A county youth service runs first-person-view (FPV) racing clubs in its schools. It is tendering for one common five-inch racing quadcopter, which club volunteers will repair themselves.

1. Quantity: 100 craft a year, without battery, goggles or handset.
2. Price aim: 350 euros a craft. Any frame piece that breaks should cost no more than 8 euros to replace.
3. Battery: our four-cell packs, 16.8 V full, 1,500 mAh, 75 x 35 x 35 mm, 190 g, with a female XT60 plug. Packs are changed without tools; plugging takes up to 60 N.
4. Thrust: 12 N from each rotor in bursts of up to 2 s. A heat lasts two minutes.
5. Propellers: 127 mm, 5 mm bore, from our stock.
6. Mass: at most 400 g without battery.
7. Storage: it must fit a 330 x 330 mm shelf space with the propellers in any position.
8. Camera: adjustable by hand from level to at least 35° upward, and steady in flight.
9. Radio: 5.8 GHz circular-polarised video at 200 mW, and 2.4 GHz control. The picture must hold when the craft flies about 45° nose-down.
10. Boards: our spares have M2 holes at 20 x 20 mm and must fit.
11. Crashes: a 2 m fall on grass may cost propellers and one frame piece, no more. Repair is with hand tools and a soldering iron.
12. Climate: dry weather, 0 to 35 °C, dust and cut grass; storage in a closed van at up to 60 °C.
13. Safety: the motors stop by a switch on the handset and on loss of signal. A lost craft can be found by sound.

We expect a small model-aircraft or drone workshop to bid, with a router, laser cutter, small lathe and mill, filament and resin printers and an electronics bench. It should have suppliers for composite plate, moulding, sheet metal, circuit boards and standard drone parts.

## Design

**What the frame has to carry**

At the mass limit the craft and pack weigh 590 g, or 5.8 N. Four rotors at 12 N give 48 N, eight times that. A lighter craft accelerates harder, and so loads its pack mounting more: at 380 g plus 190 g, the pack pulls 48 / 0.57 x 0.19 = 16 N. I use 18 N.

The fall brings 0.59 x 9.81 x 2 = 12 J. I cannot turn that into a stress I trust, so I decide instead which piece may break.

**One broken arm, one cheap piece**

A one-piece cross is light and has no joints, but one broken arm scraps it all. I use four separate arms, clamped between a lower and an upper plate.

Cut carbon plate would be stiffer, but it needs spacers and costs far more than a few grams of filament. Moulding needs tools for two hands of arm, and only 200 of each are made a year. The 8 euro limit therefore points to filament printing. PLA softens near 60 °C, the van's temperature; PETG holds to roughly 80 °C. All the frame prints are PETG.

**Propeller tips set the arm length**

Each arm starts at x 17.8, y 54 from the centre and runs 75 mm outward, 25° from crosswise. The motors stand 171.5 mm apart, which leaves 44 mm between propeller discs and, seen from above, 6.4 mm between a disc and the plates. A 70 mm arm would leave only 1.4 mm there. The swept outline is 171.5 + 127 = 299 mm square.

**Deep arms that also space the plates**

A flat arm 5.6 mm thick, with separate spacers, would see 12 x 66 = 792 N mm just outside the plates: 10 MPa on a section 15.4 mm wide. My arm is 17 mm deep there, with two walls of 3.7 mm, and sees about 2 MPa. Its root also spaces the plates.

The weakest section lies 45 mm out, where two 2.4 mm walls are 9.7 mm deep: 12 x 30 = 360 N mm on 75 mm³, or 5 MPa. Both plates hold the root, so the thrust moment of 12 x 75 = 900 N mm becomes a couple of about 50 N over 18 mm of height. A tapered cross key in the lower plate sets the arm's direction and takes side load off the screws.

Each motor stands in a cup whose wall shields the lower part of the turning ring. Four M3 screws at 0.3 N m pull about 500 N each. A bare head would press the PETG at 30 MPa; a 9 mm washer brings that to 9 MPa.

**Torque for 12 N**

The ideal power for 12 N through a 127 mm disc is 12^1.5 / √(2 x 1.225 x 0.0127) = 236 W. At an assumed 60% efficiency the propeller takes 393 W, which at 28,000 rpm is 0.13 N m.

A bought 2207 motor of 2,450 rpm/V gives 3.9 mN m/A. That means 34 A, within the motor's 40 A and 0.15 N m peak and the speed controller's 45 A a channel. The steady rating is 0.095 N m, so full thrust is a burst only. There is no gearing. The motor's two 684 bearings carry the shaft, and a clip under the lower one holds it against the thrust.

Four motors at 34 A draw about 136 A through a plug rated at 60 A. A larger plug would not fit the clubs' packs. The flight controller therefore throttles back to 60 A after 2 s. Bursts close together could still overheat the plug, so the next is allowed only once the mean square of the current, counted from the start of the last burst, is back to 60 A squared. At 30 A between bursts that takes (136² - 60²) x 2 / (60² - 30²) = 11 s. This rule must still go into our own board's program. On a spare flight controller without it, the motor output must be limited in the settings until full throttle draws no more than 60 A; the craft then lacks its 12 N bursts.

**Boards in a row under an arch**

Putting the transmitter and receiver on top of the other boards would take at least 9 of the 11 mm above the flight controller's socket, and leave no room for the leads. I lay out three 20 x 20 stations at 32 mm pitch instead. The speed controller is in the middle with the flight controller above it on soft grommets, which keep motor vibration from the gyroscope. The transmitter and buzzer are in front, the receiver behind.

The grommets need 3.5 mm holes, so a spare flight controller with M2 holes does not go on them. Each craft must therefore come with eight soft silicone washers for M2, four 3 mm thick to go under such a board and four 1.5 mm thick to go over it. With a 1.6 mm board and the nut they take 3 + 1.6 + 1.5 + 1.6 = 7.7 of the 9.8 mm of free stud.

The upper plate is an arch of 177 mm radius: 25.8 mm high over the tall stack, but only 17.4 mm at the arm roots. A flat roof at full height would make every root 8 mm taller.

Two printed rails carry all three stations, where twelve loose spacers would have to be lined up by hand. The flight controller and buzzer board are our own boards, made by the board supplier. The other electronics are bought.

**Battery below, plug at the tail**

The pack hangs in a hook-and-loop strap that passes round a bridge in the lower plate, 7 x 3 mm and 22 mm long. 18 x 22 / 8 = 50 N mm on 10.5 mm³ is 5 MPa. Two hook-and-loop tapes under a 3 mm pad keep the pack from sliding; each pack needs the mating tape stuck on. Tape alone would leave the 18 N to its adhesive.

A printed bridge clamps the XT60. Ribs above and below enter the plug's grooves: 60 N on their 8.3 mm² of face is 7 MPa.

**Camera and aerials for nose-down flight**

The camera hangs between two cheeks and tilts from 0 to 40°. A clamp screw would need a key, so an O-ring under each pivot screw gives friction, about 50 N mm in all by estimate. That is 5 N on the lens, 10 mm out. At full thrust the 4.6 g camera makes only about 2 N mm.

The video antenna leans back 49.5°, so it stands nearly upright when the craft flies 45° nose-down. Two clear tubes lift the receiver's aerials at the tail and, seen from above, pass 10 mm from the propeller discs.

**Printing directions**

The arms lie on their flat undersides, so thrust bends them along the beads. The camera bracket is printed on its back and the plug holder on its front, so its bridge needs no support. The upper plate is printed crown up and does need supports. Pilots for thread-forming screws are drilled to size.

**Leads, assembly and service**

Three leads from each motor run through the arm and leave the root by an upright slot between the screws. They are spliced to the speed controller's tails in the bay.

Dust and cut grass can enter the bay from the sides, so the boards must get an acrylic lacquer, with the sockets and the buzzer masked. It is renewed after soldering.

Assembly builds up from the lower plate: rails and stack screws, pad and strap, boards, plug, camera, then the arms with their motors. The upper plate closes the bay with twelve screws. The video lead is 100 mm long, so it stays plugged in with that plate set aside.

To change an arm, the upper plate comes off, three lower screws come out, three splices are unsoldered and the motor moves over.

**Check against the brief**

The model that follows still lacks four things called for here: the buzzer's cell, the soft washers, the lacquer and the rule for pauses between bursts. They hold up the release, as they answer needs in the brief.

- Quantity: met; no piece that we make needs a mould, and 12.6 kg of prints a year takes 1,260 printer hours at 10 g an hour.
- Price: not costed; 350 euros a craft and 8 a frame piece must be checked before release. Printed PETG, separate arms and standard bought parts serve it.
- Battery: met for voltage, fit (the strap overlaps by 90 mm) and change without tools. The bridge sees 5 MPa from the pack, plus what the strap's own tension adds; the plug's ribs see 7 MPa, or 16 MPa if only the lower one bears. PETG yields near 45 MPa; a tight strap and repeated plugging are to be tested. The plug's bursts of 136 A are to be tested. The flight controller's pause is to keep them apart; the test may show that it must be longer.
- Thrust: to be tested; 0.13 N m needed against 0.15 N m peak, on an assumed efficiency. Missed while a spare flight controller without the current rule is fitted, as its motors are held to 60 A in all. Such boards must get the rule too, or the clubs be asked whether they can race without bursts.
- Heat: to be tested; 80% of 1.5 Ah at an estimated 30 A lasts 2.4 minutes, but a two-minute heat leaves charge for only three full bursts (3,600 + 3 x 212 of 4,320 A s). The clubs must say how many they need; more call for a lower current in between.
- Propellers: met; M5 shafts, and 6.4 mm from disc to plates.
- Mass: about 380 g by estimate (motors 132, propellers and nuts 21, prints 126, electronics and camera 50, screws 35, leads 15); to be weighed. Solid prints would use up the 20 g left, so their infill must be fixed.
- Storage: met, 299 mm square against 330.
- Camera: range met, 0 to 40° against 35°. Holding is to be tested: the pivot screws' nylon patch must outhold the O-rings, or tilting will unscrew them.
- Radio: bands and power met; the nose-down picture is to be tested.
- Boards: met once each craft comes with the soft washers. A spare flight controller with M2 holes goes on the same studs between the soft washers; how well they shield its gyroscope is to be tested.
- Fall: to be tested. Repair: met; an arm change needs only keys and a soldering iron.
- Climate: to be tested in flight at 0 and 35 °C and after storage at 60 °C, where screwed PETG joints may relax. If hot motors bring their seats near 80 °C, the arms need a more heat-proof filament. The motors and the bay's sides are open to dust and grass. The lacquer is to protect the boards; the craft must get a test in both.
- Safety: stopping is left to the radio's arming switch and failsafe; both must be tried before release. Finding by sound is missed when a crash throws off or unplugs the pack, since the buzzer has no supply of its own. It must get a small cell that stands 60 °C, at the cost of a few of the 20 g in hand, and sound by itself when the pack is lost, until silenced by hand. Still to be worked out are the buzzer board's circuit for this, the choice of cell, its room under the arch and a button within reach. There is no fuse; pulling the plug isolates everything, and will isolate all but the buzzer once that has its cell.

Two weak spots stay open. If the plug overheats in its test, the clubs must be asked for a larger one. Threads formed in plastic wear with repeated repairs; unless a trial shows that they last, the arms need metal inserts. Soldering at every arm change I accept.

design.py (build123d, millimetres) builds the pieces and their assembly, and ends with product, the parts list, where each made piece names the folder of its shop programs. Its other words: bodies: what moves as one, the first standing still; joins: how the copies of a body hold; joints: a tree, each at 0 in the pose drawn; holds_by: the pair that keeps a setting, or hand, or load; stops: copies that meet at the end of a range; cables: drawn only; order: each copy with the way it comes from, and how far; show: about six seconds of the product at work; in_place: wound, tied or threaded where it sits; yearly: how many are made in a year; spec: the ratings, loads, sizes and flows of such a product; drives: what moves each axis; tools: tool points with their payload; balances: it walks, flies, swims or balances. Part 1 of 2:

FILE: design.py
"""Five-inch FPV racing quadcopter with a printed frame. The nose points to +y, the power plug to -y."""

import functools
import math

from build123d import *


# Plates
PLATE_L, PLATE_W, PLATE_T = 140, 50, 4
WAIST, TRAY_DEEP, TRAY_RIM, TRAY_L = 40, 1, 2.5, 90
FIT, LEAD_IN, KEY_TAPER = 0.1, 0.3, 20  # play on each side in a printed seat, chamfer of mouths, flank angle of keys
PAD_L, PAD_W, PAD_T = 70, 40, 3
TAPE_L, TAPE_W, TAPE_T, TAPE_Y = 20, 32, 1, 22  # under the pad
STRAP_W, STRAP_T, STRAP_FOLD = 20, 1.4, 17.5
BRIDGE_W, SLOT_W, SLOT_L, PAD_SKIN = 7, 2.5, 22, 1  # its way round a bridge in the lower plate and through the pad
DECK = TAPE_T + PAD_T + PLATE_T  # top of the lower plate
ARCH_R, CROWN = 177, 25.8  # underside of the upper plate: its radius, and its height over the deck
NOTCH_W, NOTCH_Y = 21, 56
GROOVE_R, GROOVE_DEEP = 1.5, 1.3
GROOVES = [(16.6, 20.3, 41.3), (11.8, 15.5, 42)]  # x at the waist, x and y at the ends

# Arms. In its own frame an arm runs along +x, from the middle of its root to the motor; heights are from the deck
ROOT_X, ROOT_Y, SWEEP, ARM_L = 17.8, 54, 25, 75
ROOT_R, MID_AT, MID_HALF = 7.5, 33, 9.5
ARM_SEAT, KEY_X, KEY_W = 0.8, 2.85, 2  # the root lies in a seat of the lower plate, on a cross key
CUP_R, CUP_BORE_R, CUP_FLARE, CUP_FLOOR = 16.7, 14.8, 14, 4.8
BEAD_R, BEAD_LOW, BEAD_MID, BEAD_TOP, BEAD_ARC = 18.6, 7, 10, 15.8, 216
INNER_POCKET = (4.7, 4, 26.3, 4.7)  # start and its radius, end and its radius
WEB_END, WEB_HALF, WINDOW_END = 30.8, 6.2, 50
ARM_TOP = [(-15, 19.9, 0.24), (-5, 18.6, 0.27), (5, 17.1, 0.3), (15, 15, 0.22), (25, 12.7, 0.1), (35, 10.4, 0.03), (45, 8.9, 0), (55, 9.4, 0), (65, 11.8, 0), (75, 14, 0), (85, 15.1, 0), (95, 15.5, 0)]  # x, height, fall across
SCREW_R, SCREW_TURNS = 3.9, (90, 180, 270)
ARM_SCREW, ARM_SCREW_L, ARM_PILOT, ARM_CLEAR, HEAD_SEAT_D, HEAD_SINK = 2.5, 10, 2.1, 2.8, 5.2, 0.8
WEB_SLOT_W, WEB_SLOT_H = 6.6, 3.6
TIP_ROOM, DRILL_POINT = 0.6, 0.7  # beyond a screw's tip in a blind pilot
TUNNEL_W, TUNNEL_H, TUNNEL_Z, TUNNEL_TURN = 2.2, 5.8, 8.8, 45  # the leads pass one above the other, midway between the root's screws
CORNERS = [(1, -1), (1, 1), (-1, 1), (-1, -1)]  # rotors 1 to 4: rear right, front right, front left, rear left

MOTOR_PCD, MOTOR_CLEAR, MOTOR_RELIEF = 16, 3.4, 7  # the standard 16 x 16 motor face, M3
MOTOR_SCREW_L, WASHER_D, WASHER_BORE, WASHER_T = 10, 9, 3.2, 0.8  # ISO 7093 M3 washers under the cup
BASE_D, BASE_T, TUBE_D = 24, 4, 10.6
BEARING_BORE, BEARING_D, BEARING_T, BEARING_Z = 4, 9, 4, (1.3, 11.2)  # size 684
STATOR_D, STATOR_T, STATOR_Z, TEETH, POLES, AIR_GAP = 22, 7, 6.5, 12, 14, 0.2
BELL_D, RING_BORE, RING_Z, RIM_Z, RIM_T = 27.6, 26, 5.2, 14.8, 1.2
SEAT_D, SEAT_Z, SPOKES, STUD_D, STUD_L = 11, 18.7, 6, 5, 14
CLIP_D, CLIP_GROOVE, CLIP_T = 7, 3.2, 0.6
LEAD_D, LEAD_PITCH, LEAD_Z = 1.7, 1.9, 2.2  # 20 AWG
SLEEVE_FROM, SLEEVE_TO = 9, 29.5

# Propeller 5 x 4.5, three blades
PROP_D, HUB_D, HUB_T, BLADES, ROOT_BLEND = 127, 14.2, 8, 3, 1
BLADE = [(4, 4, -4.3, 6.6, 2, 2.4), (11.5, 6.2, -5.8, 6.8, 1.5, 1.9), (19, 7, -7.6, 7, 1.2, 1.6), (26.5, 7.3, -9, 7.1, 1.2, 1.4), (34, 7.3, -9.5, 7.2, 1.6, 1.3),
         (41.5, 7, -9.1, 7.3, 2.3, 1.2), (49, 6.3, -7.8, 7.3, 3.2, 1), (56.5, 5.4, -6.1, 7.3, 4.2, 0.9), (64, 4.3, -4.2, 7.2, 5.2, 0.8)]  # radius, y and z of leading and trailing edge, thickness
PROP_TURNS = [28, 47, 69, 73]
NUT_FLANGE, NUT_AF, NUT_T = 10.8, 8, 6.6

# Video antenna on its boss, aerials in the tail block
MAST_Y, MAST_Z, MAST_LEAN = -4.4, 36.2, 49.5
SMA_D, SMA_PITCH, SMA_HOLE, SMA_AF, SMA_WALL, SMA_NUT_T = 6.35, 0.706, 6.5, 8, 2.4, 2  # SMA bulkhead, 1/4-36 UNS
BOSS = [(-14, 52, 5), (-6, 45.8, 5), (0, 41.2, 5.1), (6, 36.5, 5.3), (12, 32.6, 5.8), (18, 29.9, 6.6), (24, 27.7, 7.5)]  # y, height, half width of the top
BLOCK = [(-69, 29.8, 6), (-62, 28.6, 6.1), (-56, 27.5, 6.3), (-50, 26.4, 6.7), (-44, 25.6, 7.3), (-38, 25.3, 8.1)]
BOSS_FOOT, BOSS_BLEND = 10.1, 4
DOME_D, BAND_Z, BAND_T, DOME_TOP, SHELL = 35, 25.1, 2.4, 39.6, 1
AERIAL_X, AERIAL_Y, AERIAL_Z, AERIAL_RISE, AERIAL_SPLAY = 3.05, -61, 23.5, 36.7, 9.7
AERIAL_D, AERIAL_BORE, AERIAL_IN, AERIAL_OUT, AERIAL_SEAT = 3, 2, 6.5, 66.5, 3.1
CAP_D, CAP_L, CAP_BORE = 4.6, 19, 2.7

# Camera
CAMERA_W, CAMERA_BACK, PIVOT_Y, PIVOT_Z = 14, 3.6, 60.5, 13.3
TILT, TILT_MOST = 15, 40
BRACKET_L, BRACKET_W, BRACKET_H, BRACKET_FLOOR, BRACKET_BACK, BRACKET_SCREW_Y = 13.4, 18.5, 17, 3, 5, 4.5
FORK_PLAY, FORK_BLEND = 0.3, 2  # between the cheeks, and behind the camera
TONGUE_W, TONGUE_L, TONGUE_DEEP = 12, 12, 1  # under the bracket
CORD, CORD_SQUEEZED, GLAND_D, GLAND_DEEP = 1, 0.75, 4.5, 0.4  # an O-ring 2 x 1 under each pivot screw's head is the tilt's friction spring
CAMERA_PLUG_X, CAMERA_PLUG_Z, CAMERA_PLUG_L = -3.8, 5.3, 5.4

# Power plug
XT_W, XT_H, XT_L, XT_PITCH, XT_FACE, XT_CUP = 15.6, 8.1, 16, 7.2, -73.5, 4.5  # XT60
XT_KEY_Y, XT_KEY_L, XT_KEY_DEEP = -61.5, 3, 0.6
XT_PIN_D, XT_SLEEVE_L, XT_SLEEVE_WALL, SUPPLY_D = 4.2, 7, 0.5, 3.4  # heat-shrink over each solder cup and its 14 AWG lead
SPIGOT_D, SPIGOT_H = 5.2, 0.8  # cones under the holder's feet
HOLDER_W, HOLDER_FRONT, HOLDER_R, HOLDER_SCREW_X, HOLDER_SCREW_Y, HOLDER_PILOT_DEEP = 27.4, -58.5, 24.6, 10.8, -63.4, 10

# Electronics bay: three standard 20 x 20 board stations for M2
STATION, STATION_PITCH, M2_CLEAR, M2_PILOT, M2_HEAD_SEAT, M2_SINK = 20, 32, 2.3, 1.7, 4.3, 1
POST_D, POST_H, RAIL_T, M2_NUT_T, STACK_SCREW_L = 4.8, 5, 2, 1.6, 20
RAIL_L = TRAY_L + 6  # each end lies in a notch of the tray's end wall
ESC_W, ESC_L, ESC_T, ESC_TAB, ESC_PAD_PITCH = 33, 27, 1.6, 4.5, 3
FC_W, FC_L, FC_T, FC_HOLE, FC_CORNER = 31, 28, 1.2, 3.5, 2
FC_PAD_IN, FC_PAD_PITCH, FC_RX_X = 1.2, 1.7, -7.2  # solder pads, on the top face only
FC_SIDE_NETS = ["CAM_IN", "GND", "+5V", "BUZZ", "GND", "+5V", None, "VBAT", None, "GND", "VID_OUT", "VTX_TX"]  # from front to rear; the battery's pad stands apart
FC_REAR_NETS = ["RC_RX", "GND", "+4V5"]
GROMMET_D, GROMMET_FOOT, GROMMET_TOP, GROMMET_SQUEEZE, SOCKET_Y = 5.4, 3, 1.2, 0.6, 13.4
VTX_W, VTX_T, UFL = 26, 1.2, (5.5, -11.2)
CAGE_H, CAGE_FLOOR, CAGE_WALL, CAGE_SLOT_Z, CAGE_SLOT_H = 8, 1.6, 1.8, 2.6, 2.2
RX_W, RX_L, RX_T = 14, 21, 4.4
CLIP_W, CLIP_H, CLIP_FOOT, CLIP_BAR, CLIP_ARCH, CLIP_SLOT = 5.9, 9, 1.8, 4.6, 11.4, 1.6  # buzzer holder
NUT_POCKET, NUT_POCKET_H = 4.1, 2  # for an M2 nut, 4 across flats
BUZZER_W, BUZZER_L, BUZZER_T, BUZZER_Z, BUZZER_CORNER = 15, 20, 1, 6.2, 1
BUZZER_PADS, BUZZER_PAD_HOLE = [(5 + 2.2 * k, -8.6) for k in range(3)], 0.7
CAN_D, CAN_L = 8, 20
SPLICE_D, SPLICE_L = 2.8, 10.5
WIRE_D, WIRE_PITCH, HARNESS_D = 0.9, 1.25, 0.7
RELIEF_W, RELIEF_L, RELIEF_H = 4.4, 7, 1.8  # sleeve that takes the camera leads' pull

HEAD_Z = DECK - PLATE_T + M2_SINK  # seats of the M2 screws' heads
ESC_Z = DECK - TRAY_DEEP + POST_H
GROMMET_Z = ESC_Z + ESC_T + M2_NUT_T
FC_Z = GROMMET_Z + GROMMET_FOOT
VTX_TOP = ESC_Z + VTX_T
LOW = (Align.CENTER, Align.CENTER, Align.MIN)
HIGH = (Align.CENTER, Align.CENTER, Align.MAX)


def polar(r, angle):
    return r * math.cos(math.radians(angle)), r * math.sin(math.radians(angle))


def arch(y, over=0):
    """Height over the deck of the upper plate's underside, or of a face that lies `over` above it."""
    return CROWN - ARCH_R + math.sqrt((ARCH_R + over) ** 2 - y * y)


def arm_place(sx, sy):
    heading = math.degrees(math.atan2(sy * polar(1, SWEEP)[1], sx * polar(1, SWEEP)[0]))
    return Pos(sx * ROOT_X, sy * ROOT_Y, DECK) * Rot(0, 0, heading)


def point(place, x, y, z):
    return (place * Pos(x, y, z)).position


def station_holes(y):
    return [(sx * STATION / 2, y + sy * STATION / 2) for sx, sy in CORNERS]


def aerial_place(side):
    """Origin at the tube's mouth in the tail block, z along the tube; heights from the deck."""
    return Pos(side * AERIAL_X, AERIAL_Y, AERIAL_Z) * Rot(90 - AERIAL_RISE, 0, 0) * Rot(0, side * AERIAL_SPLAY, 0)


ROOT_HOLES = [polar(SCREW_R, turn) for turn in SCREW_TURNS]
ARM_SCREWS = [tuple(point(arm_place(*corner), x, y, 0))[:2] for corner in CORNERS for x, y in ROOT_HOLES]
MOTOR_HOLES = [polar(MOTOR_PCD / 2, 45 + 90 * k) for k in range(4)]
BOARD_SCREWS = [hole for k in (0, 1, -1) for hole in station_holes(k * STATION_PITCH)]
HOLDER_SCREWS = [(side * HOLDER_SCREW_X, HOLDER_SCREW_Y) for side in (-1, 1)]
GLAND_X = BRACKET_W / 2 - GLAND_DEEP
BRACKET_SCREW = (0, PIVOT_Y + BRACKET_SCREW_Y)
MAST = Pos(0, MAST_Y, MAST_Z) * Rot(MAST_LEAN, 0, 0)
END_Y = (PLATE_L - PLATE_W) / 2
FC_SIDE_PADS = [((FC_PAD_IN - FC_W / 2, ((len(FC_SIDE_NETS) - 1) / 2 - k) * FC_PAD_PITCH), net) for k, net in enumerate(FC_SIDE_NETS) if net]
FC_REAR_PADS = [((FC_RX_X + k * FC_PAD_PITCH, FC_PAD_IN - FC_L / 2), net) for k, net in enumerate(FC_REAR_NETS)]
TUNNEL_AT = polar(SCREW_R, TUNNEL_TURN)[0]  # the tunnel bends round the inner screw, from here on
TUNNEL_R = SCREW_R + TUNNEL_AT
LOWER_PILOT_DEEP = ARM_SCREW_L - PLATE_T + ARM_SEAT + TIP_ROOM  # from the arm's underside
UPPER_PILOTS = [(x, y, arch(point(arm_place(1, 1), x, y, 0).Y, PLATE_T) - HEAD_SINK - ARM_SCREW_L - TIP_ROOM) for x, y in ROOT_HOLES]  # their floors


# ---------------------------------------------------------------- printed frame

def plate_outline(inset=0):
    """Round ends joined by a hollow arc on each side."""
    r, half = PLATE_W / 2 - inset, WAIST / 2 - inset
    hollow = (END_Y ** 2 + half ** 2 - r ** 2) / (2 * (r - half))
    x, y = (half + hollow) * r / (hollow + r), END_Y * hollow / (hollow + r)
    with BuildSketch(mode=Mode.PRIVATE) as outline:
        with BuildLine():
            for s in (1, -1):
                ThreePointArc((s * x, -y), (s * half, 0), (s * x, y))
                ThreePointArc((-x, s * y), (0, s * (END_Y + r)), (x, s * y))
        make_face()
    return outline.sketch


def under_arch(over=0):
    """All that lies under the arch, with the deck at z = 0."""
    with BuildPart(mode=Mode.PRIVATE) as room:
        with BuildSketch(Plane.YZ):
            with BuildLine():
                ThreePointArc((-80, arch(80, over)), (0, arch(0, over)), (80, arch(80, over)))
                Polyline((80, arch(80, over)), (80, -1), (-80, -1), (-80, arch(80, over)))
            make_face()
        extrude(amount=40, both=True)
    return room.part


def hump(rows, face, edge_r):
    """A ramp with hollow flanks that grows out of the upper plate and ends at the plane `face`, blended all round."""
    with BuildPart(mode=Mode.PRIVATE) as behind:
        add(under_arch(PLATE_T - 0.15))
        with BuildSketch(face):
            Rectangle(80, 80)
        extrude(amount=-80)
        fillet(behind.edges().filter_by(Axis.X).sort_by_distance(face.origin)[0], BOSS_BLEND)
    with BuildPart(mode=Mode.PRIVATE) as ramp:
        for y, top, half in rows:
            foot = min(arch(y, PLATE_T) - 0.15, top - 0.3)
            tall = top - foot
            shoulder = (half + 0.1 * (BOSS_FOOT - half), top - 0.16 * tall)
            with BuildSketch(Plane.XZ.offset(-y)):
                with BuildLine():
                    for s in (1, -1):
                        Bezier((s * (half - 1.4), top), (s * half, top), (s * shoulder[0], shoulder[1]))
                        Bezier((s * shoulder[0], shoulder[1]), (s * (half + 0.45 * (BOSS_FOOT - half)), foot + 0.35 * tall), (s * (half + 0.55 * (BOSS_FOOT - half)), foot + 0.04 * tall), (s * BOSS_FOOT, foot))
                    Line((1.4 - half, top), (half - 1.4, top))
                    Polyline((BOSS_FOOT, foot), (BOSS_FOOT, foot - 1), (-BOSS_FOOT, foot - 1), (-BOSS_FOOT, foot))
                make_face()
        loft()
        add(behind.part, mode=Mode.INTERSECT)
        end = ramp.faces().sort_by_distance(face.origin)[0]
        fillet(end.edges().sort_by(Axis.Z)[-5:], edge_r)
        extrude(plate_outline(1), amount=3 * CROWN, mode=Mode.INTERSECT)
    return ramp.part


def key(width, height, length):
    """A locating key that runs along y, centred, and narrows upward from z = 0, so that it finds its place and seats without play."""
    with BuildPart(mode=Mode.PRIVATE) as wedge:
        with BuildSketch(Plane.XZ):
            Trapezoid(width, height, 90 - KEY_TAPER, align=(Align.CENTER, Align.MIN))
        extrude(amount=length / 2, both=True)
    return wedge.part


def tongue(play=0):
    """The camera bracket's key, from the deck under the pivot."""
    return Pos(0, TONGUE_L / 2 - BRACKET_BACK) * Rot(180, 0, 0) * key(TONGUE_W, TONGUE_DEEP, TONGUE_L + 2 * play)


def pilot(d, depth):
    """A hole upward from z = 0, with its lead-in."""
    return turned((0, 0), (d / 2 + LEAD_IN, 0), (d / 2, LEAD_IN), (d / 2, depth), (0, depth))


def strap_slots():
    with BuildSketch(mode=Mode.PRIVATE) as slots:
        with GridLocations(BRIDGE_W + SLOT_W, 0, 2, 1):
            RectangleRounded(SLOT_W, SLOT_L, 0.8)
    return slots.sketch


def make_lower_plate():
    roots = [Pos(0, 0, -DECK) * arm_place(*corner) for corner in CORNERS]
    with BuildPart(mode=Mode.PRIVATE) as seat:  # of an arm's root, with the cross key left standing
        extrude(arm_outline((0, ROOT_R + FIT), (MID_AT, MID_HALF + FIT), CUP_R + FIT), amount=ARM_SEAT)
        with Locations((KEY_X, 0)):
            add(key(KEY_W, ARM_SEAT, 3 * ROOT_R), mode=Mode.SUBTRACT)
    with BuildPart() as plate:
        extrude(plate_outline(), amount=PLATE_T)
        chamfer(plate.edges().filter_by(GeomType.CIRCLE), 0.4)
        with BuildSketch(Plane.XY.offset(PLATE_T)) as tray:  # the bay's floor lies inside a low rim
            add(plate_outline(TRAY_RIM))
            Rectangle(PLATE_W, TRAY_L, mode=Mode.INTERSECT)
            fillet(tray.vertices().group_by(Axis.Y)[0] + tray.vertices().group_by(Axis.Y)[-1], 3)
            with GridLocations(STATION, 0, 2, 1):  # notches that locate the rails
                SlotOverall(RAIL_L + 2 * FIT, POST_D + 2 * FIT, rotation=90)
        extrude(amount=-TRAY_DEEP, mode=Mode.SUBTRACT)
        with BuildSketch(Plane.XY.offset(PLATE_T)) as nose:  # the rim runs on round the nose, beside the camera bracket
            add(plate_outline(TRAY_RIM))
            with Locations((0, ROOT_Y)):
                Rectangle(PLATE_W, PLATE_W, align=(Align.CENTER, Align.MIN), mode=Mode.INTERSECT)
            Rectangle(BRACKET_W, PLATE_L, mode=Mode.SUBTRACT)
            with Locations((ROOT_X, ROOT_Y), (-ROOT_X, ROOT_Y)):
                Circle(ROOT_R + 1.2, mode=Mode.SUBTRACT)
            fillet(nose.vertices(), 0.5)
        extrude(amount=-TRAY_DEEP, mode=Mode.SUBTRACT)
        with Locations(*[Pos(0, 0, PLATE_T - ARM_SEAT) * root for root in roots]):
            add(seat.part, mode=Mode.SUBTRACT)
        with Locations((0, PIVOT_Y, PLATE_T)):
            add(tongue(FIT), mode=Mode.SUBTRACT)
        with Locations(*[(x, y, PLATE_T) for x, y in HOLDER_SCREWS]):
            Cone(SPIGOT_D / 2 - SPIGOT_H + FIT, SPIGOT_D / 2 + FIT, SPIGOT_H, align=HIGH, mode=Mode.SUBTRACT)
        with Locations((0, XT_KEY_Y, PLATE_T)):  # a rib in the XT60's lower grip
            Box(XT_PITCH + 2, XT_KEY_L - 0.3, XT_KEY_DEEP - 0.2, align=LOW)
        with BuildSketch():
            with Locations(*ARM_SCREWS, *HOLDER_SCREWS):
                Circle(ARM_CLEAR / 2)
            with Locations(*BOARD_SCREWS, BRACKET_SCREW):
                Circle(M2_CLEAR / 2)
            add(strap_slots())
        extrude(amount=PLATE_T, mode=Mode.SUBTRACT)
        with BuildSketch(Plane.XZ):  # the bridge's edges are rounded for the strap
            with Locations((0, PLATE_T - TRAY_DEEP)):
                Rectangle(BRIDGE_W + 1, 2)
                RectangleRounded(BRIDGE_W, PLATE_T, 1, align=(Align.CENTER, Align.MAX), mode=Mode.SUBTRACT)
        extrude(amount=SLOT_L / 2, both=True, mode=Mode.SUBTRACT)
        with Locations(*BOARD_SCREWS, BRACKET_SCREW):  # seats for the heads
            Cylinder(M2_HEAD_SEAT / 2, M2_SINK, align=LOW, mode=Mode.SUBTRACT)
    return plate.part


def make_upper_plate():
    """Built with the deck at z = 0."""
    tail_face = Plane(origin=(0, AERIAL_Y, AERIAL_Z), z_dir=(0, -polar(1, AERIAL_RISE)[0], polar(1, AERIAL_RISE)[1]))
    with BuildPart() as plate:
        extrude(plate_outline(), amount=2 * CROWN)
        with BuildSketch():  # camera notch
            with Locations((0, NOTCH_Y + 10)):
                SlotCenterToCenter(20, NOTCH_W, rotation=90)
        extrude(amount=2 * CROWN, mode=Mode.SUBTRACT)
        add(under_arch(PLATE_T), mode=Mode.INTERSECT)
        fillet(plate.faces().sort_by(Axis.Z)[-1].edges(), 0.6)
        add(hump(BOSS, Plane(MAST), 0.8))
        add(hump(BLOCK, tail_face, 0.5))
        add(under_arch(), mode=Mode.SUBTRACT)
        lift = PLATE_T + GROOVE_R - GROOVE_DEEP
        for side in (1, -1):
            for waist, x, y in GROOVES:
                ends = [(side * x, s * y, arch(y, lift)) for s in (-1, 1)]
                with BuildLine() as path:
                    ThreePointArc(ends[0], (side * waist, 0, arch(0, lift)), ends[1])
                with BuildSketch(Plane(origin=path.line @ 0, z_dir=path.line % 0)):
                    Circle(GROOVE_R)
                sweep(path=path.line, mode=Mode.SUBTRACT)
                with Locations(*ends):
                    Sphere(GROOVE_R + 0.05, mode=Mode.SUBTRACT)
        for x, y in ARM_SCREWS:
            with Locations((x, y, arch(y, PLATE_T) - HEAD_SINK)):
                Cylinder(HEAD_SEAT_D / 2, PLATE_T, align=LOW, mode=Mode.SUBTRACT)
                Cylinder(ARM_CLEAR / 2, 3 * PLATE_T, mode=Mode.SUBTRACT)
        with Locations(MAST):
            Cylinder(SMA_HOLE / 2, 2 * SMA_WALL + 2, mode=Mode.SUBTRACT)
        with BuildSketch(Plane(MAST).offset(-SMA_WALL)):  # keeps the SMA socket's hexagon from turning
            RegularPolygon(SMA_AF / 2 + 0.15, 6, major_radius=False)
        extrude(amount=-25, mode=Mode.SUBTRACT)
        for side in (1, -1):
            with Locations(aerial_place(side)):
                Cylinder(AERIAL_SEAT / 2, 2 * AERIAL_IN, mode=Mode.SUBTRACT)
                Cylinder(AERIAL_BORE / 2, 16, align=HIGH, mode=Mode.SUBTRACT)
            with Locations(aerial_place(side) * Pos(0, 0, -AERIAL_IN - 1)):  # a funnel leads the aerial in
                Cone(AERIAL_BORE / 2 + 1, AERIAL_BORE / 2, 5, align=HIGH, mode=Mode.SUBTRACT)
    return plate.part


def arm_outline(root, mid_half, cup_r):
    """From a straight line at root = (x, half width), or a round end if x is 0, by hollow flanks, round the motor."""
    x, y = polar(cup_r, 90 + CUP_FLARE)
    with BuildSketch(mode=Mode.PRIVATE) as outline:
        with BuildLine():
            for s in (1, -1):
                ThreePointArc((root[0], s * root[1]), (mid_half[0], s * mid_half[1]), (ARM_L + x, s * y))
            ThreePointArc((ARM_L + x, y), (ARM_L + cup_r, 0), (ARM_L + x, -y))
            if root[0]:
                Line((root[0], root[1]), (root[0], -root[1]))
            else:
                ThreePointArc((0, root[1]), (-root[1], 0), (0, -root[1]))
        make_face()
        if root[0]:
            fillet(outline.vertices().group_by(Axis.X)[0], 4)
    return outline.sketch


@functools.cache
def make_arm_a():
    """Front right and rear left."""
    to_arm = (Pos(0, 0, -DECK) * arm_place(1, 1)).inverse()
    foot = CUP_R - 0.8
    with BuildPart(mode=Mode.PRIVATE) as bead:  # round the outer half of the cup, with domed ends
        with BuildSketch(Plane.XZ.rotated((0, 0, -BEAD_ARC / 2))) as section:
            with BuildLine():
                Line((foot, BEAD_LOW - 1), (BEAD_R - 0.7, BEAD_MID - 1.4))
                Bezier((BEAD_R - 0.7, BEAD_MID - 1.4), (BEAD_R + 0.6, BEAD_MID + 0.3), (BEAD_R, BEAD_MID + 3.5), (foot, BEAD_TOP))
                Line((foot, BEAD_TOP), (foot, BEAD_LOW - 1))
            make_face()
        revolve(axis=Axis.Z, revolution_arc=BEAD_ARC)
        end = revolve(section.sketch, Axis((*polar(foot, -BEAD_ARC / 2), 0), (0, 0, -1)), 100)
        mirror(end, Plane.XZ)
    with BuildPart(mode=Mode.PRIVATE) as saddle:  # the top falls to a waist and rises again round the motor
        for x, height, fall in ARM_TOP:
            with BuildSketch(Plane.YZ.offset(x)):
                Polygon((-20, -2), (20, -2), (20, height - 20 * fall), (-20, height + 20 * fall), align=None)
        loft()
    with BuildPart(mode=Mode.PRIVATE) as seat:  # the upper plate's bed on the root
        with Locations((0, END_Y)):
            Cylinder(PLATE_W / 2 + 0.3, CROWN + 5, align=LOW)
        add(under_arch(), mode=Mode.SUBTRACT)
    pocket = arm_outline((WEB_END, WEB_HALF), (ARM_L - 25, 9.7), CUP_BORE_R)
    underside = Plane.XY.offset(-ARM_SEAT)
    with BuildPart() as arm:
        extrude(underside * arm_outline((0, ROOT_R), (MID_AT, MID_HALF), CUP_R), amount=CROWN)
        chamfer(arm.edges().group_by(Axis.Z)[0], 0.4)
        add(saddle.part, mode=Mode.INTERSECT)
        x0, r0, x1, r1 = INNER_POCKET
        with BuildSketch(underside):
            with BuildLine():
                ThreePointArc((x0 + r0, r0), (x0, 0), (x0 + r0, -r0))
                Line((x0 + r0, -r0), (x1 - r1, -r1))
                ThreePointArc((x1 - r1, -r1), (x1, 0), (x1 - r1, r1))
                Line((x1 - r1, r1), (x0 + r0, r0))
            make_face()
        extrude(amount=CROWN, mode=Mode.SUBTRACT)
        extrude(pocket.moved(Pos(0, 0, CUP_FLOOR)), amount=CROWN, mode=Mode.SUBTRACT)
        fillet(arm.faces().filter_by(GeomType.BSPLINE).edges(), 0.6)
        with Locations((ARM_L, 0)):
            add(bead.part)
        add(saddle.part.moved(Pos(0, 0, 0.2)), mode=Mode.INTERSECT)  # the bead follows the top
        add(seat.part.moved(to_arm), mode=Mode.SUBTRACT)
        with BuildSketch(underside) as window:
            add(pocket)
            with Locations((WINDOW_END, 0)):
                Rectangle(ARM_L, ARM_L, align=(Align.MAX, Align.CENTER), mode=Mode.INTERSECT)
            fillet(window.vertices().group_by(Axis.X)[-1], 6)
        extrude(amount=ARM_SEAT + CUP_FLOOR, mode=Mode.SUBTRACT)
        with BuildSketch(underside):  # motor face
            with Locations((ARM_L, 0)):
                Circle(MOTOR_RELIEF / 2)
                with Locations(*MOTOR_HOLES):
                    Circle(MOTOR_CLEAR / 2)
        extrude(amount=CROWN, mode=Mode.SUBTRACT)
        with Locations((KEY_X, 0, -ARM_SEAT)):  # groove for the lower plate's key
            add(key(KEY_W, ARM_SEAT + 0.2, 3 * ROOT_R), mode=Mode.SUBTRACT)
        with Locations(*[(x, y, -ARM_SEAT) for x, y in ROOT_HOLES]):  # blind pilots, from below and from above
            add(pilot(ARM_PILOT, LOWER_PILOT_DEEP), mode=Mode.SUBTRACT)
        with Locations(*UPPER_PILOTS):
            Cylinder(ARM_PILOT / 2, CROWN, align=LOW, mode=Mode.SUBTRACT)
        with BuildSketch(Plane.YZ.offset(x1 - 3)):  # the leads pass under the web's bridge
            with Locations((0, CUP_FLOOR + LEAD_Z)):
                SlotOverall(WEB_SLOT_W, WEB_SLOT_H)
        extrude(amount=WEB_END - x1 + 5, mode=Mode.SUBTRACT)
        with BuildLine(Plane.XY.offset(TUNNEL_Z)) as way:
            FilletPolyline((x0 + 2, 0), (0, 0), polar(ROOT_R + 1, 180 + TUNNEL_TURN), radius=TUNNEL_R)
        with BuildSketch(Plane.YZ.offset(x0 + 2)):
            with Locations((0, TUNNEL_Z)):
                SlotOverall(TUNNEL_H, TUNNEL_W, rotation=90)
        sweep(path=way.line, mode=Mode.SUBTRACT)
    return arm.part


def make_arm_b():
    """Front left and rear right."""
    with BuildPart() as arm:
        add(mirror(make_arm_a(), Plane.XZ, mode=Mode.PRIVATE))
    return arm.part


def make_camera_bracket():
    """Origin on the deck under the pivot. A tongue in the lower plate holds it straight. The camera's back meets the rear wall only at the ends of its tilt."""
    front, top, half, wall = BRACKET_L - BRACKET_BACK, BRACKET_H - TONGUE_DEEP, (CAMERA_W + FORK_PLAY) / 2, CAMERA_BACK + FORK_PLAY
    c, s = polar(1, TILT_MOST)
    ramp = [(-y, PIVOT_Z + (y * c - CAMERA_BACK) / s) for y in (BRACKET_BACK - 0.6, wall)]  # lies on the camera's back at full tilt
    ear, heel = top - PIVOT_Z, PIVOT_Z - CAMERA_W / 2 + 2
    with BuildPart(mode=Mode.PRIVATE) as fork:
        with BuildSketch(Plane.XZ) as opening:
            with BuildLine():
                Polyline((0, BRACKET_FLOOR), (half, BRACKET_FLOOR), (half, top - 1), (half + 2 * LEAD_IN, top + 0.2), (0, top + 0.2))
                mirror(about=Plane.YZ)
            make_face()
            fillet(opening.vertices().group_by(Axis.Y)[0].filter_by(lambda corner: abs(corner.X) > 1), FORK_BLEND)
        extrude(amount=BRACKET_L, both=True)
        with BuildSketch(Plane.YZ):  # the rear wall
            Polygon((-BRACKET_BACK, 0), (-CAMERA_BACK, 0), (-CAMERA_BACK, heel), (-wall, heel + 1), ramp[1], ramp[0], (-BRACKET_BACK, ramp[0][1]), align=None)
        extrude(amount=BRACKET_W, both=True, mode=Mode.SUBTRACT)
    with BuildPart() as bracket:
        with BuildSketch(Plane.YZ) as cheek:
            Polygon((-BRACKET_BACK, 0), (front, 0), (front, BRACKET_FLOOR - 1), (ear - 0.3, top), (-ear + 0.3, top), (-BRACKET_BACK, ramp[0][1] + 0.9), align=None)
            fillet(cheek.vertices().group_by(Axis.Y)[-1], ear - 0.2)
        extrude(amount=BRACKET_W / 2, both=True)
        with Locations((0, END_Y - PIVOT_Y)):  # the front follows the lower plate's nose
            Cylinder(PIVOT_Y + front - END_Y, top, align=LOW, mode=Mode.INTERSECT)
        add(fork.part, mode=Mode.SUBTRACT)
        add(tongue())
        with Locations(Pos(0, 0, PIVOT_Z) * Rot(0, 90, 0)):
            Cylinder(M2_CLEAR / 2, BRACKET_W, mode=Mode.SUBTRACT)
        with Locations(*[Pos(side * GLAND_X, 0, PIVOT_Z) * Rot(0, side * 90, 0) for side in (1, -1)]):  # seats of the O-rings
            Cylinder(GLAND_D / 2, GLAND_DEEP, align=LOW, mode=Mode.SUBTRACT)
        with Locations((0, BRACKET_SCREW_Y, -TONGUE_DEEP)):
            add(pilot(M2_PILOT, TONGUE_DEEP + BRACKET_FLOOR), mode=Mode.SUBTRACT)
    return bracket.part


def make_connector_holder():
    """A bridge that holds the XT60 down on the deck; a rib in the plug's grip takes the push and pull of plugging."""
    with BuildPart() as holder:
        with BuildSketch():
            with Locations((0, -END_Y)):
                Circle(HOLDER_R)
            with Locations((0, HOLDER_FRONT)):
                Rectangle(HOLDER_W, PLATE_W, align=(Align.CENTER, Align.MAX), mode=Mode.INTERSECT)
            with Locations((ROOT_X, -ROOT_Y), (-ROOT_X, -ROOT_Y)):
                Circle(ROOT_R + 0.3, mode=Mode.SUBTRACT)
        extrude(amount=CROWN)
        add(under_arch(-0.5), mode=Mode.INTERSECT)
        chamfer(holder.edges().sort_by(Axis.Z)[-1], 0.6)
        with Locations((0, HOLDER_FRONT)):
            Box(XT_W + 0.4, PLATE_W, XT_H, align=LOW, mode=Mode.SUBTRACT)
        with Locations((0, XT_KEY_Y, XT_H)):
            Box(XT_PITCH + 2, XT_KEY_L - 0.3, XT_KEY_DEEP - 0.1, align=HIGH)
        with Locations(*HOLDER_SCREWS):
            Cone(SPIGOT_D / 2 - SPIGOT_H, SPIGOT_D / 2, SPIGOT_H, align=HIGH)
        with Locations(*[(x, y, -SPIGOT_H) for x, y in HOLDER_SCREWS]):
            add(pilot(ARM_PILOT, SPIGOT_H + HOLDER_PILOT_DEEP), mode=Mode.SUBTRACT)
    return holder.part


def make_board_rail():
    """Its ends lie in notches of the tray. The two middle posts are lower by a nut, which holds each stack screw as a stud."""
    posts = [(0, y) for x, y in BOARD_SCREWS if x > 0]
    with BuildPart() as rail:
        with BuildSketch():
            SlotOverall(RAIL_L, POST_D, rotation=90)
        extrude(amount=RAIL_T)
        with Locations(*posts[:2]):
            Cylinder(POST_D / 2, POST_H - M2_NUT_T, align=LOW)
        with Locations(*posts[2:]):
            Cylinder(POST_D / 2, POST_H, align=LOW)
        chamfer(rail.edges().group_by(Axis.Z)[0], LEAD_IN)
        with Locations(*posts):
            add(pilot(M2_CLEAR, POST_H), mode=Mode.SUBTRACT)
    return rail.part


def make_receiver_holder():
    """Four round posts, joined on each side by a slotted wall under a top rail."""
    size, between = STATION + POST_D, STATION - POST_D
    with BuildPart() as cage:
        Box(STATION + CAGE_WALL, STATION + CAGE_WALL, CAGE_H, align=LOW)
        with Locations((0, 0, CAGE_SLOT_Z + CAGE_SLOT_H + 1)):
            Box(size - 1, STATION, CAGE_H - CAGE_SLOT_Z - CAGE_SLOT_H - 1, align=LOW)
        with BuildSketch(Plane.XY.offset(CAGE_FLOOR)):
            Rectangle(between, size)
            Rectangle(STATION - CAGE_WALL, between)
        extrude(amount=CAGE_H, mode=Mode.SUBTRACT)
        with Locations((0, 0, CAGE_SLOT_Z)):
            Box(size, between, CAGE_SLOT_H, align=LOW, mode=Mode.SUBTRACT)
        with Locations(*station_holes(0)):
            Cylinder(POST_D / 2, CAGE_H, align=LOW)
            add(pilot(M2_PILOT, CAGE_H), mode=Mode.SUBTRACT)
    return cage.part


def make_buzzer_holder():
    """Stands on the transmitter's two left screws, bridges its socket and grips the buzzer board's edge."""
    length, ends = STATION + POST_D, [(0, side * STATION / 2) for side in (1, -1)]
    with BuildPart() as holder:
        with BuildSketch() as plan:
            with Locations((-POST_D / 2, 0)):
                Rectangle(CLIP_W, length, align=(Align.MIN, Align.CENTER))
            fillet(plan.vertices().group_by(Axis.X)[0], POST_D / 2 - 0.4)
        extrude(amount=CLIP_H)
        with Locations(*[(-POST_D / 2, y + math.copysign(1, y), BUZZER_Z + 0.4) for x, y in ends]):  # it steps down to an ear round each screw
            Box(2 * (CLIP_W - CLIP_SLOT - 0.9), POST_D + 2, CLIP_H, align=LOW, mode=Mode.SUBTRACT)
        fillet(holder.edges().group_by(Axis.Z)[-1].sort_by(Axis.X)[0], 1)
        with BuildSketch(Plane.YZ):
            Rectangle(CLIP_ARCH, CLIP_BAR, align=(Align.CENTER, Align.MIN))
        extrude(amount=CLIP_W, both=True, mode=Mode.SUBTRACT)
        with BuildSketch(Plane.XY.offset(CLIP_FOOT)):  # pockets that hold three flats of each nut
            with Locations(*ends):
                RegularPolygon(NUT_POCKET / 2, 6, major_radius=False, rotation=30)
            for side in (1, -1):
                with Locations((NUT_POCKET / 2, side * (STATION / 2 + POST_D / 2 - 1.1))):
                    Rectangle(CLIP_W, POST_D, align=(Align.MAX, Align.CENTER))
        extrude(amount=NUT_POCKET_H, mode=Mode.SUBTRACT)
        with Locations((CLIP_W - POST_D / 2, 0, BUZZER_Z)):
            Box(2 * CLIP_SLOT, BUZZER_L + 0.4, BUZZER_T + 0.2, align=LOW, mode=Mode.SUBTRACT)
        with Locations(*ends):
            Cylinder(M2_CLEAR / 2, CLIP_H, align=LOW, mode=Mode.SUBTRACT)
    return holder.part


def make_battery_protector():
    with BuildPart() as pad:
        with BuildSketch():
            RectangleRounded(PAD_W, PAD_L, 4)
        extrude(amount=PAD_T)
        chamfer(pad.edges().group_by(Axis.Z)[0], 2)
        with Locations(*[hole for hole in BOARD_SCREWS if abs(hole[1]) < PAD_L / 2]):  # room for the screw heads
            Cylinder(M2_HEAD_SEAT / 2, PAD_T, align=LOW, mode=Mode.SUBTRACT)
        Box(PAD_W, SLOT_L, PAD_T - PAD_SKIN, align=LOW, mode=Mode.SUBTRACT)  # the strap slants out through this channel, and so draws the pack up against the pad
        extrude(strap_slots(), amount=PAD_T, mode=Mode.SUBTRACT)
    return pad.part


def make_aerial_tube():
    with BuildPart() as tube:
        with BuildSketch():
            Circle(AERIAL_D / 2)
            Circle(AERIAL_BORE / 2, mode=Mode.SUBTRACT)
        extrude(amount=AERIAL_IN + AERIAL_OUT)
    return tube.part


# ---------------------------------------------------------------- circuit boards

def make_flight_controller():
    with BuildPart() as board:
        with BuildSketch():
            RectangleRounded(FC_W, FC_L, FC_CORNER)
            with Locations(*station_holes(0)):
                Circle(FC_HOLE / 2, mode=Mode.SUBTRACT)
        extrude(amount=FC_T)
    return board.part


def make_buzzer_board():
    """Origin at the middle of the edge that lies in the holder."""
    with BuildPart() as board:
        Box(BUZZER_W, BUZZER_L, BUZZER_T, align=(Align.MIN, Align.CENTER, Align.MIN))
        fillet(board.edges().filter_by(Axis.Z), BUZZER_CORNER)
    return board.part


# ---------------------------------------------------------------- motor and propeller

def turned(*profile):
    """A solid of revolution about z through (radius, z) corners."""
    with BuildPart(mode=Mode.PRIVATE) as solid:
        with BuildSketch(Plane.XZ):
            with BuildLine():
                Polyline(*profile, close=True)
            make_face()
        revolve(axis=Axis.Z)
    return solid.part


def ring(outer, bore, z, height):
    return turned((bore / 2, z), (outer / 2, z), (outer / 2, z + height), (bore / 2, z + height))


def make_motor_base():
    top = BEARING_Z[1] + BEARING_T
    with BuildPart() as base:
        with BuildSketch():
            Circle(BASE_D / 2)
            with PolarLocations(BASE_D / 2, 4):
                Circle(5, mode=Mode.SUBTRACT)
        extrude(amount=BASE_T)
        Cylinder(TUBE_D / 2, top, align=LOW)
        Cylinder(TUBE_D / 2 + 0.6, STATOR_Z, align=LOW)
        Cylinder(BEARING_D / 2 - 0.7, top, align=LOW, mode=Mode.SUBTRACT)
        Cylinder(BEARING_D / 2, BEARING_Z[0] + BEARING_T, align=LOW, mode=Mode.SUBTRACT)
        with Locations((0, 0, top)):
            Cylinder(BEARING_D / 2, BEARING_T, align=HIGH, mode=Mode.SUBTRACT)
        with Locations(*MOTOR_HOLES):
            Cylinder(1.5, BASE_T, align=LOW, mode=Mode.SUBTRACT)
    return base.part


def make_stator_core():
    with BuildPart() as core:
        with BuildSketch(Plane.XY.offset(STATOR_Z)):
            Circle(STATOR_D / 2)
            Circle(STATOR_D / 2 - 0.8, mode=Mode.SUBTRACT)
            with PolarLocations(STATOR_D / 2, TEETH, 180 / TEETH):
                Rectangle(3, 1.2, mode=Mode.SUBTRACT)
            with PolarLocations(8.3, TEETH):
                Rectangle(4.4, 1.5)
            Circle(6.5)
            Circle(TUBE_D / 2, mode=Mode.SUBTRACT)
        extrude(amount=STATOR_T)
    return core.part


def make_winding():
    middle = STATOR_Z + STATOR_T / 2
    with BuildPart() as coil:
        for x, wide, tall in ((6.7, 3.2, STATOR_T + 2.2), (9.9, 4.6, STATOR_T + 3.4)):
            with BuildSketch(Plane.YZ.offset(x)):
                with Locations((0, middle)):
                    RectangleRounded(wide, tall, wide / 2 - 0.3)
        loft()
        with Locations((8, 0, middle)):
            Box(6, 1.5, STATOR_T, mode=Mode.SUBTRACT)
    with BuildPart() as winding:
        add(ring(19, 16, BASE_T + 0.5, 1))  # the turns that link the coils
        with PolarLocations(0, TEETH):
            add(coil.part)
        with Locations((-SLEEVE_FROM, 0, LEAD_Z - 1)):  # the three tails, where the leads are soldered
            Box(1.2, 3 * LEAD_PITCH - 0.5, BASE_T + 0.8 - LEAD_Z + 1, align=(Align.MIN, Align.CENTER, Align.MIN))
    return winding.part


def make_lead_sleeve():
    with BuildPart() as sleeve:
        with BuildSketch(Plane.YZ.offset(-SLEEVE_FROM)):
            with Locations((0, LEAD_Z)):
                SlotOverall(7.2, 3.4)
                with GridLocations(LEAD_PITCH, 0, 3, 1):
                    Circle(LEAD_D / 2 + 0.05, mode=Mode.SUBTRACT)
        extrude(amount=SLEEVE_FROM - SLEEVE_TO)
    return sleeve.part


def make_bearing_outer():
    with BuildPart() as race:
        add(ring(BEARING_D, 7.4, 0, BEARING_T))
        add(ring(7.6, 5.7, 0.3, BEARING_T - 0.6))  # shields and balls
    return race.part


def make_bearing_inner():
    with BuildPart() as race:
        add(ring(5.6, BEARING_BORE, 0, BEARING_T))
    return race.part


def make_motor_shaft():
    r, groove = BEARING_BORE / 2, BEARING_Z[0] - CLIP_T
    with BuildPart() as shaft:
        add(turned((0, 0.1), (r - 0.2, 0.1), (r, 0.3), (r, groove), (CLIP_GROOVE / 2, groove), (CLIP_GROOVE / 2, BEARING_Z[0]), (r, BEARING_Z[0]), (r, SEAT_Z - 0.5), (0, SEAT_Z - 0.5)))
    return shaft.part


def make_shaft_clip():
    with BuildPart() as clip:
        add(ring(CLIP_D, CLIP_GROOVE, BEARING_Z[0] - CLIP_T, CLIP_T))
        Box(CLIP_D, CLIP_GROOVE - 0.5, 4, align=(Align.MIN, Align.CENTER, Align.MIN), mode=Mode.SUBTRACT)
    return clip.part


def make_flux_ring():
    with BuildPart() as steel:
        add(ring(BELL_D, RING_BORE, RING_Z, RIM_Z - RING_Z))
    return steel.part


def make_magnets():
    inner = STATOR_D + 2 * AIR_GAP
    with BuildPart() as magnets:
        add(ring(RING_BORE, inner, STATOR_Z - 0.3, STATOR_T + 0.6))
        with PolarLocations(RING_BORE / 2, POLES):
            Box(6, 0.9, 2 * (STATOR_Z + STATOR_T + 1), mode=Mode.SUBTRACT)
        add(ring(RING_BORE, RING_BORE - 2, STATOR_Z - 0.8, 0.5))  # retaining ring
    return magnets.part


def make_bell():
    r, rim, bearing_top = BELL_D / 2, RIM_Z + RIM_T, BEARING_Z[1] + BEARING_T
    with BuildPart(mode=Mode.PRIVATE) as spokes:
        add(turned((4, rim), (r - 2.3, rim - 0.4), (r, rim - 0.4), (r, rim + 0.2), (r - 2.3, rim + 1.3), (4, SEAT_Z - 0.4)))
        with BuildSketch():
            with PolarLocations(0, SPOKES):
                Polygon((3, -1.2), (r - 4, -1), (r - 2.4, -1.5), (r, -3.6), (r + 1, 0), (r, 3.6), (r - 2.4, 1.5), (r - 4, 1), (3, 1.2), align=None)
        extrude(amount=SEAT_Z, mode=Mode.INTERSECT)
    with BuildPart() as bell:
        add(turned((r - 2.7, RIM_Z - 0.8), (RING_BORE / 2, RIM_Z - 0.8), (RING_BORE / 2, RIM_Z), (r, RIM_Z), (r, rim - 0.3), (r - 2.7, rim + 0.3)))
        add(spokes.part)
        add(turned((BEARING_BORE / 2, bearing_top), (2.7, bearing_top), (2.7, bearing_top + 0.6), (SEAT_D / 2, bearing_top + 0.6), (SEAT_D / 2, SEAT_Z), (STUD_D / 2, SEAT_Z),
                   (STUD_D / 2, SEAT_Z + STUD_L - 0.4), (STUD_D / 2 - 0.4, SEAT_Z + STUD_L), (0, SEAT_Z + STUD_L), (0, SEAT_Z - 0.5), (BEARING_BORE / 2, SEAT_Z - 0.5)))
    return bell.part

@functools.cache
def make_propeller_ccw():
    tip = PROP_D / 2
    with BuildPart(mode=Mode.PRIVATE) as blade:
        for r, lead_y, trail_y, lead_z, trail_z, thick in BLADE:
            def on_chord(f, up):
                return lead_y + f * (trail_y - lead_y), lead_z + f * (trail_z - lead_z) + up
            with BuildSketch(Plane.YZ.offset(r)):
                with BuildLine():
                    Bezier(on_chord(0, 0), on_chord(0, 0.9 * thick), on_chord(0.45, 1.7 * thick), on_chord(1, 0.15))
                    Line(on_chord(1, 0.15), on_chord(1, -0.15))
                    Bezier(on_chord(1, -0.15), on_chord(0.5, 0.5 * thick), on_chord(0, -0.5 * thick), on_chord(0, 0))
                make_face()
        loft()
        with BuildSketch():  # the blunt tip, rounded toward the leading edge
            with BuildLine():
                Bezier((tip - 8, 7.5), (tip - 2, 5), (tip - 0.5, 3.5), (tip - 0.1, -2))
                Bezier((tip - 0.1, -2), (tip, -4), (tip - 0.8, -5), (tip - 3, -6.5))
                Polyline((tip - 3, -6.5), (tip + 2, -6.5), (tip + 2, 7.5), (tip - 8, 7.5))
            make_face()
        extrude(amount=2 * HUB_T, mode=Mode.SUBTRACT)
    with BuildPart() as propeller:
        Cylinder(HUB_D / 2, HUB_T, align=LOW)
        fillet(propeller.edges().filter_by(GeomType.CIRCLE), 0.6)
        with PolarLocations(0, BLADES):
            add(blade.part)
        with Locations((0, 0, HUB_T)):
            Cylinder(HUB_D / 2 - 0.7, 2, align=LOW, mode=Mode.SUBTRACT)
        on_hub = lambda edge: all(abs(math.hypot((edge @ t).X, (edge @ t).Y) - HUB_D / 2) < 0.2 for t in (0, 0.5, 1))
        fillet(propeller.edges().filter_by(GeomType.BSPLINE).filter_by(on_hub), ROOT_BLEND)
        Cylinder(STUD_D / 2 + 0.03, HUB_T, align=LOW, mode=Mode.SUBTRACT)
    return propeller.part


def make_propeller_cw():
    with BuildPart() as propeller:
        add(mirror(make_propeller_ccw(), Plane.XZ, mode=Mode.PRIVATE))
    return propeller.part


def make_propeller_nut():
    with BuildPart() as nut:
        with BuildSketch():
            RegularPolygon(NUT_AF / 2, 6, major_radius=False)
        extrude(amount=4.8)
        add(turned((0, 0), (5, 0), (5, 3.9), (3.8, 4.8), (0, 4.8)), mode=Mode.INTERSECT)
        add(turned((0, 0), (NUT_FLANGE / 2, 0), (NUT_FLANGE / 2, 0.7), (3.85, 1.4), (3.85, NUT_T), (0, NUT_T)))
        fillet(nut.edges().group_by(Axis.Z)[-1], 0.7)
        add(turned((0, 0), (STUD_D / 2, 0), (STUD_D / 2, NUT_T - 0.6), (3, NUT_T - 0.5), (3, NUT_T), (0, NUT_T)), mode=Mode.SUBTRACT)
    return nut.part


# ---------------------------------------------------------------- camera, antennas, power

def make_camera():
    """Origin on the pivot; it looks along +y."""
    with BuildPart() as camera:
        with BuildSketch(Plane.XZ.offset(CAMERA_BACK)):
            RectangleRounded(CAMERA_W, CAMERA_W, 1)
        extrude(amount=-CAMERA_BACK - 2.9)
        with BuildSketch():  # the square housing blends into the lens holder
            with BuildLine():
                ThreePointArc((10, -1), (7.2, 1.3), (5.6, 2.9))
                Polyline((5.6, 2.9), (0, 2.9), (0, -CAMERA_BACK), (10, -CAMERA_BACK), (10, -1))
            make_face()
        revolve(axis=Axis.Y, mode=Mode.INTERSECT)
        with BuildSketch(Plane.XZ.offset(CAMERA_BACK - 1.2)):  # the seam between housing and sensor board
            Rectangle(CAMERA_W + 1, CAMERA_W + 1)
            RectangleRounded(CAMERA_W - 1, CAMERA_W - 1, 1, mode=Mode.SUBTRACT)
        extrude(amount=-0.4, mode=Mode.SUBTRACT)
        with Locations(Rot(-90, 0, 0)):
            add(turned((0, 2.9), (6, 2.9), (6, 4.5), (4.6, 4.5), (4.6, 5.2), (6, 5.2), (6.25, 5.5), (6.25, 10.4), (5.9, 10.8), (0, 10.8)))
        with BuildSketch(Plane.XZ.offset(-2.9)):  # knurl of the lens's lock ring
            with PolarLocations(6, 28):
                Rectangle(0.7, 0.5)
        extrude(amount=-1.6, mode=Mode.SUBTRACT)
        for side in (1, -1):
            with Locations(Pos(side * CAMERA_W / 2, 0, 0) * Rot(0, 90, 0)):
                Cylinder(1, 9, mode=Mode.SUBTRACT)
    return camera.part


def make_camera_plug():
    with BuildPart() as plug:
        with Locations((CAMERA_PLUG_X, -CAMERA_BACK, CAMERA_PLUG_Z)):
            Box(5.8, CAMERA_PLUG_L - 1.2, 3.2, align=(Align.CENTER, Align.MAX, Align.CENTER))
            Box(5.2, CAMERA_PLUG_L, 2.6, align=(Align.CENTER, Align.MAX, Align.CENTER))
        with Locations((CAMERA_PLUG_X, -CAMERA_BACK - 1.6, CAMERA_PLUG_Z + 1.6)):  # the latch's window
            Box(1.2, 1.8, 0.8, mode=Mode.SUBTRACT)
    return plug.part


def make_sma_socket():
    """Origin on the boss's face."""
    with BuildPart() as socket:
        add(turned((0, -11), (1.6, -11), (1.6, -7), (2.6, -7), (2.6, -SMA_WALL), (SMA_D / 2, -SMA_WALL), (SMA_D / 2, 8), (2.3, 8), (2.3, 6), (0, 6)))
        with BuildSketch(Plane.XY.offset(-SMA_WALL)):
            RegularPolygon(SMA_AF / 2, 6, major_radius=False)
        extrude(amount=-2)
    return socket.part


def make_sma_nut():
    with BuildPart() as nut:
        with BuildSketch():
            RegularPolygon(SMA_AF / 2, 6, major_radius=False)
        extrude(amount=SMA_NUT_T)
        add(turned((SMA_D / 2, 0), (4, 0), (4.7, 0.4), (4.7, SMA_NUT_T - 0.4), (4, SMA_NUT_T), (SMA_D / 2, SMA_NUT_T)), mode=Mode.INTERSECT)
    return nut.part


def make_antenna_stem():
    """Sleeved SMA plug, stem and the lower half of the shell."""
    r, start = DOME_D / 2, SMA_NUT_T + 0.8
    with BuildPart() as stem:
        with BuildSketch(Plane.XZ):
            with BuildLine():
                Polyline((0, 8), (SMA_D / 2, 8), (SMA_D / 2, start), (4, start), (4, 11.5), (3.8, 13), (4.4, 14.5), (4.4, 16.5), (4.1, 17))
                Bezier((4.1, 17), (4.1, 20.3), (4.6, 20.6), (8, 21))
                Bezier((8, 21), (r - 3, 21.7), (r - 0.2, 22.2), (r - 0.2, BAND_Z))
                Polyline((r - 0.2, BAND_Z), (r - 0.2 - SHELL, BAND_Z), (r - 3, 23.1), (3, 21.8), (3, 14), (0, 14), (0, 8))
            make_face()
        revolve(axis=Axis.Z)
        with BuildSketch(Plane.XY.offset(start)) as grip:
            RegularPolygon(4.25, 6, major_radius=False, rotation=15)
            fillet(grip.vertices(), 1.2)
            Circle(3.6, mode=Mode.SUBTRACT)
        extrude(amount=8.5)
    return stem.part


def make_antenna_ring():
    """Joins the two halves of the shell."""
    with BuildPart() as band:
        add(ring(DOME_D + 0.2, DOME_D - 2.6, BAND_Z, BAND_T))
    return band.part


def make_antenna_dome():
    r, foot = DOME_D / 2 - 0.1, BAND_Z + BAND_T
    with BuildPart() as dome:
        for wall, mode in ((0, Mode.ADD), (SHELL, Mode.SUBTRACT)):
            with BuildSketch(Plane.XZ):
                with BuildLine():
                    Bezier((r - wall, foot), (r - wall, foot + 2), (r - wall - 0.8, foot + 3))
                    Bezier((r - wall - 0.8, foot + 3), (r - wall - 3.5, DOME_TOP - wall - 4.2), (8, DOME_TOP - wall), (0, DOME_TOP - wall))
                    Polyline((0, DOME_TOP - wall), (0, foot), (r - wall, foot))
                make_face()
            revolve(axis=Axis.Z, mode=mode)
    return dome.part


def make_antenna_element():
    """Feed line and four leaning lobes."""
    with BuildPart() as element:
        add(turned((0, 14), (1.1, 14), (1.1, 27), (2.5, 27), (2.5, 30), (0, 30)))
        for k in range(4):
            with Locations(Rot(0, 0, 90 * k) * Pos(7.2, 0, 28.5) * Rot(30, 0, 0)):
                add(ring(12, 10.4, -0.4, 0.8))
    return element.part


def make_aerial_cap():
    """Origin at the tube's end."""
    with BuildPart() as cap:
        with Locations((0, 0, 1.8)):
            Cylinder(CAP_D / 2, CAP_L, align=HIGH)
        fillet(cap.edges().group_by(Axis.Z)[-1], CAP_D / 2 - 0.2)
        Cylinder(CAP_BORE / 2, CAP_L, align=HIGH, mode=Mode.SUBTRACT)
    return cap.part


def xt60_section(inset):
    with BuildSketch(mode=Mode.PRIVATE) as section:
        Rectangle(XT_W - 2 * inset, XT_H - 2 * inset)
        chamfer(section.vertices().group_by(Axis.X)[-1], 2.6 - 0.6 * inset)
    return section.sketch


def make_xt60_shell():
    """Origin at the middle of the mouth, which opens to -y."""
    with BuildPart() as shell:
        extrude(Plane.XZ * xt60_section(0), amount=-XT_L)
        extrude(Plane.XZ * xt60_section(0.7), amount=-8, mode=Mode.SUBTRACT)
        with Locations((0, 4.2, XT_H / 2 - 0.9), (0, 4.2, 0.9 - XT_H / 2)):
            Box(1, 7.6, 0.8)
        with Locations((0, XT_KEY_Y - XT_FACE, XT_H / 2), (0, XT_KEY_Y - XT_FACE, -XT_H / 2)):
            Box(XT_PITCH + 2.4, XT_KEY_L, 2 * XT_KEY_DEEP, mode=Mode.SUBTRACT)
        with BuildSketch(Plane.XZ):
            with GridLocations(XT_PITCH, 0, 2, 1):
                Circle(XT_PIN_D / 2)
        extrude(amount=-XT_L, mode=Mode.SUBTRACT)
    return shell.part


def make_xt60_pin():
    with BuildPart() as pin:
        add(turned((0, 1), (1.3, 1), (1.75, 1.6), (1.75, 8), (XT_PIN_D / 2, 8), (XT_PIN_D / 2, XT_L + XT_CUP), (1.8, XT_L + XT_CUP), (1.8, XT_L + 1), (0, XT_L + 1)))
        with PolarLocations(0, 2, 45, 180):
            Box(4, 0.4, 7, align=LOW, mode=Mode.SUBTRACT)
    return pin.part


def make_terminal_sleeve():
    """Shrunk on from the shell's back, over the solder cup and down onto the lead. Origin as the pin's."""
    inside = [(XT_PIN_D / 2, XT_L), (XT_PIN_D / 2, XT_L + XT_CUP), (SUPPLY_D / 2 + 0.05, XT_L + XT_CUP + 1), (SUPPLY_D / 2 + 0.05, XT_L + XT_SLEEVE_L)]
    with BuildPart() as sleeve:
        add(turned(*inside, *[(r + XT_SLEEVE_WALL, z) for r, z in reversed(inside)]))
    return sleeve.part


# ---------------------------------------------------------------- bought electronics and fasteners

ESC_PADS = [(side * (ESC_W / 2 - 1.3), (k - 2.5) * ESC_PAD_PITCH) for side in (1, -1) for k in range(6)]
BATTERY_PADS = [(side * XT_PITCH / 2, -ESC_L / 2 - ESC_TAB / 2) for side in (1, -1)]


def make_speed_controller():
    with BuildPart() as esc:
        with BuildSketch():
            RectangleRounded(ESC_W, ESC_L, 2)
            with Locations((0, -ESC_L / 2)):
                RectangleRounded(13, 2 * ESC_TAB, 1)
            with Locations(*station_holes(0)):
                Circle(M2_CLEAR / 2, mode=Mode.SUBTRACT)
        extrude(amount=ESC_T)
        with Locations((0, 0, ESC_T)):  # twelve transistors on each face
            with Locations((9.5, 0), (-9.5, 0)), GridLocations(3.8, 4, 2, 3):
                Box(3.3, 3.3, 0.8, align=LOW)
            with Locations((0, -2)), GridLocations(5.5, 7, 2, 2):
                Box(4, 4, 0.8, align=LOW)
        with Locations((9.5, 0), (-9.5, 0)), GridLocations(3.8, 4, 2, 3):
            Box(3.3, 3.3, 0.8, align=HIGH)
    return esc.part


def make_solder_pad():
    with BuildPart() as pad:
        Box(2.4, 2.2, 0.5, align=LOW)
        fillet(pad.edges().group_by(Axis.Z)[-1], 0.3)
    return pad.part


def socket_with_plug(poles):
    """A side-entry JST SH socket with its keyed plug; origin under the mouth, which opens to +y."""
    with BuildPart(mode=Mode.PRIVATE) as socket:
        Box(poles + 2, 4.3, 2.9, align=(Align.CENTER, Align.MAX, Align.MIN))
        with Locations((0, 0, 0.3)):
            Box(poles + 1, 1.2, 2.3, align=(Align.CENTER, Align.MIN, Align.MIN))
    return socket.part


def make_harness_socket():
    with BuildPart() as socket:
        add(socket_with_plug(8))
    return socket.part


def make_vtx_socket():
    with BuildPart() as socket:
        add(socket_with_plug(6))
    return socket.part
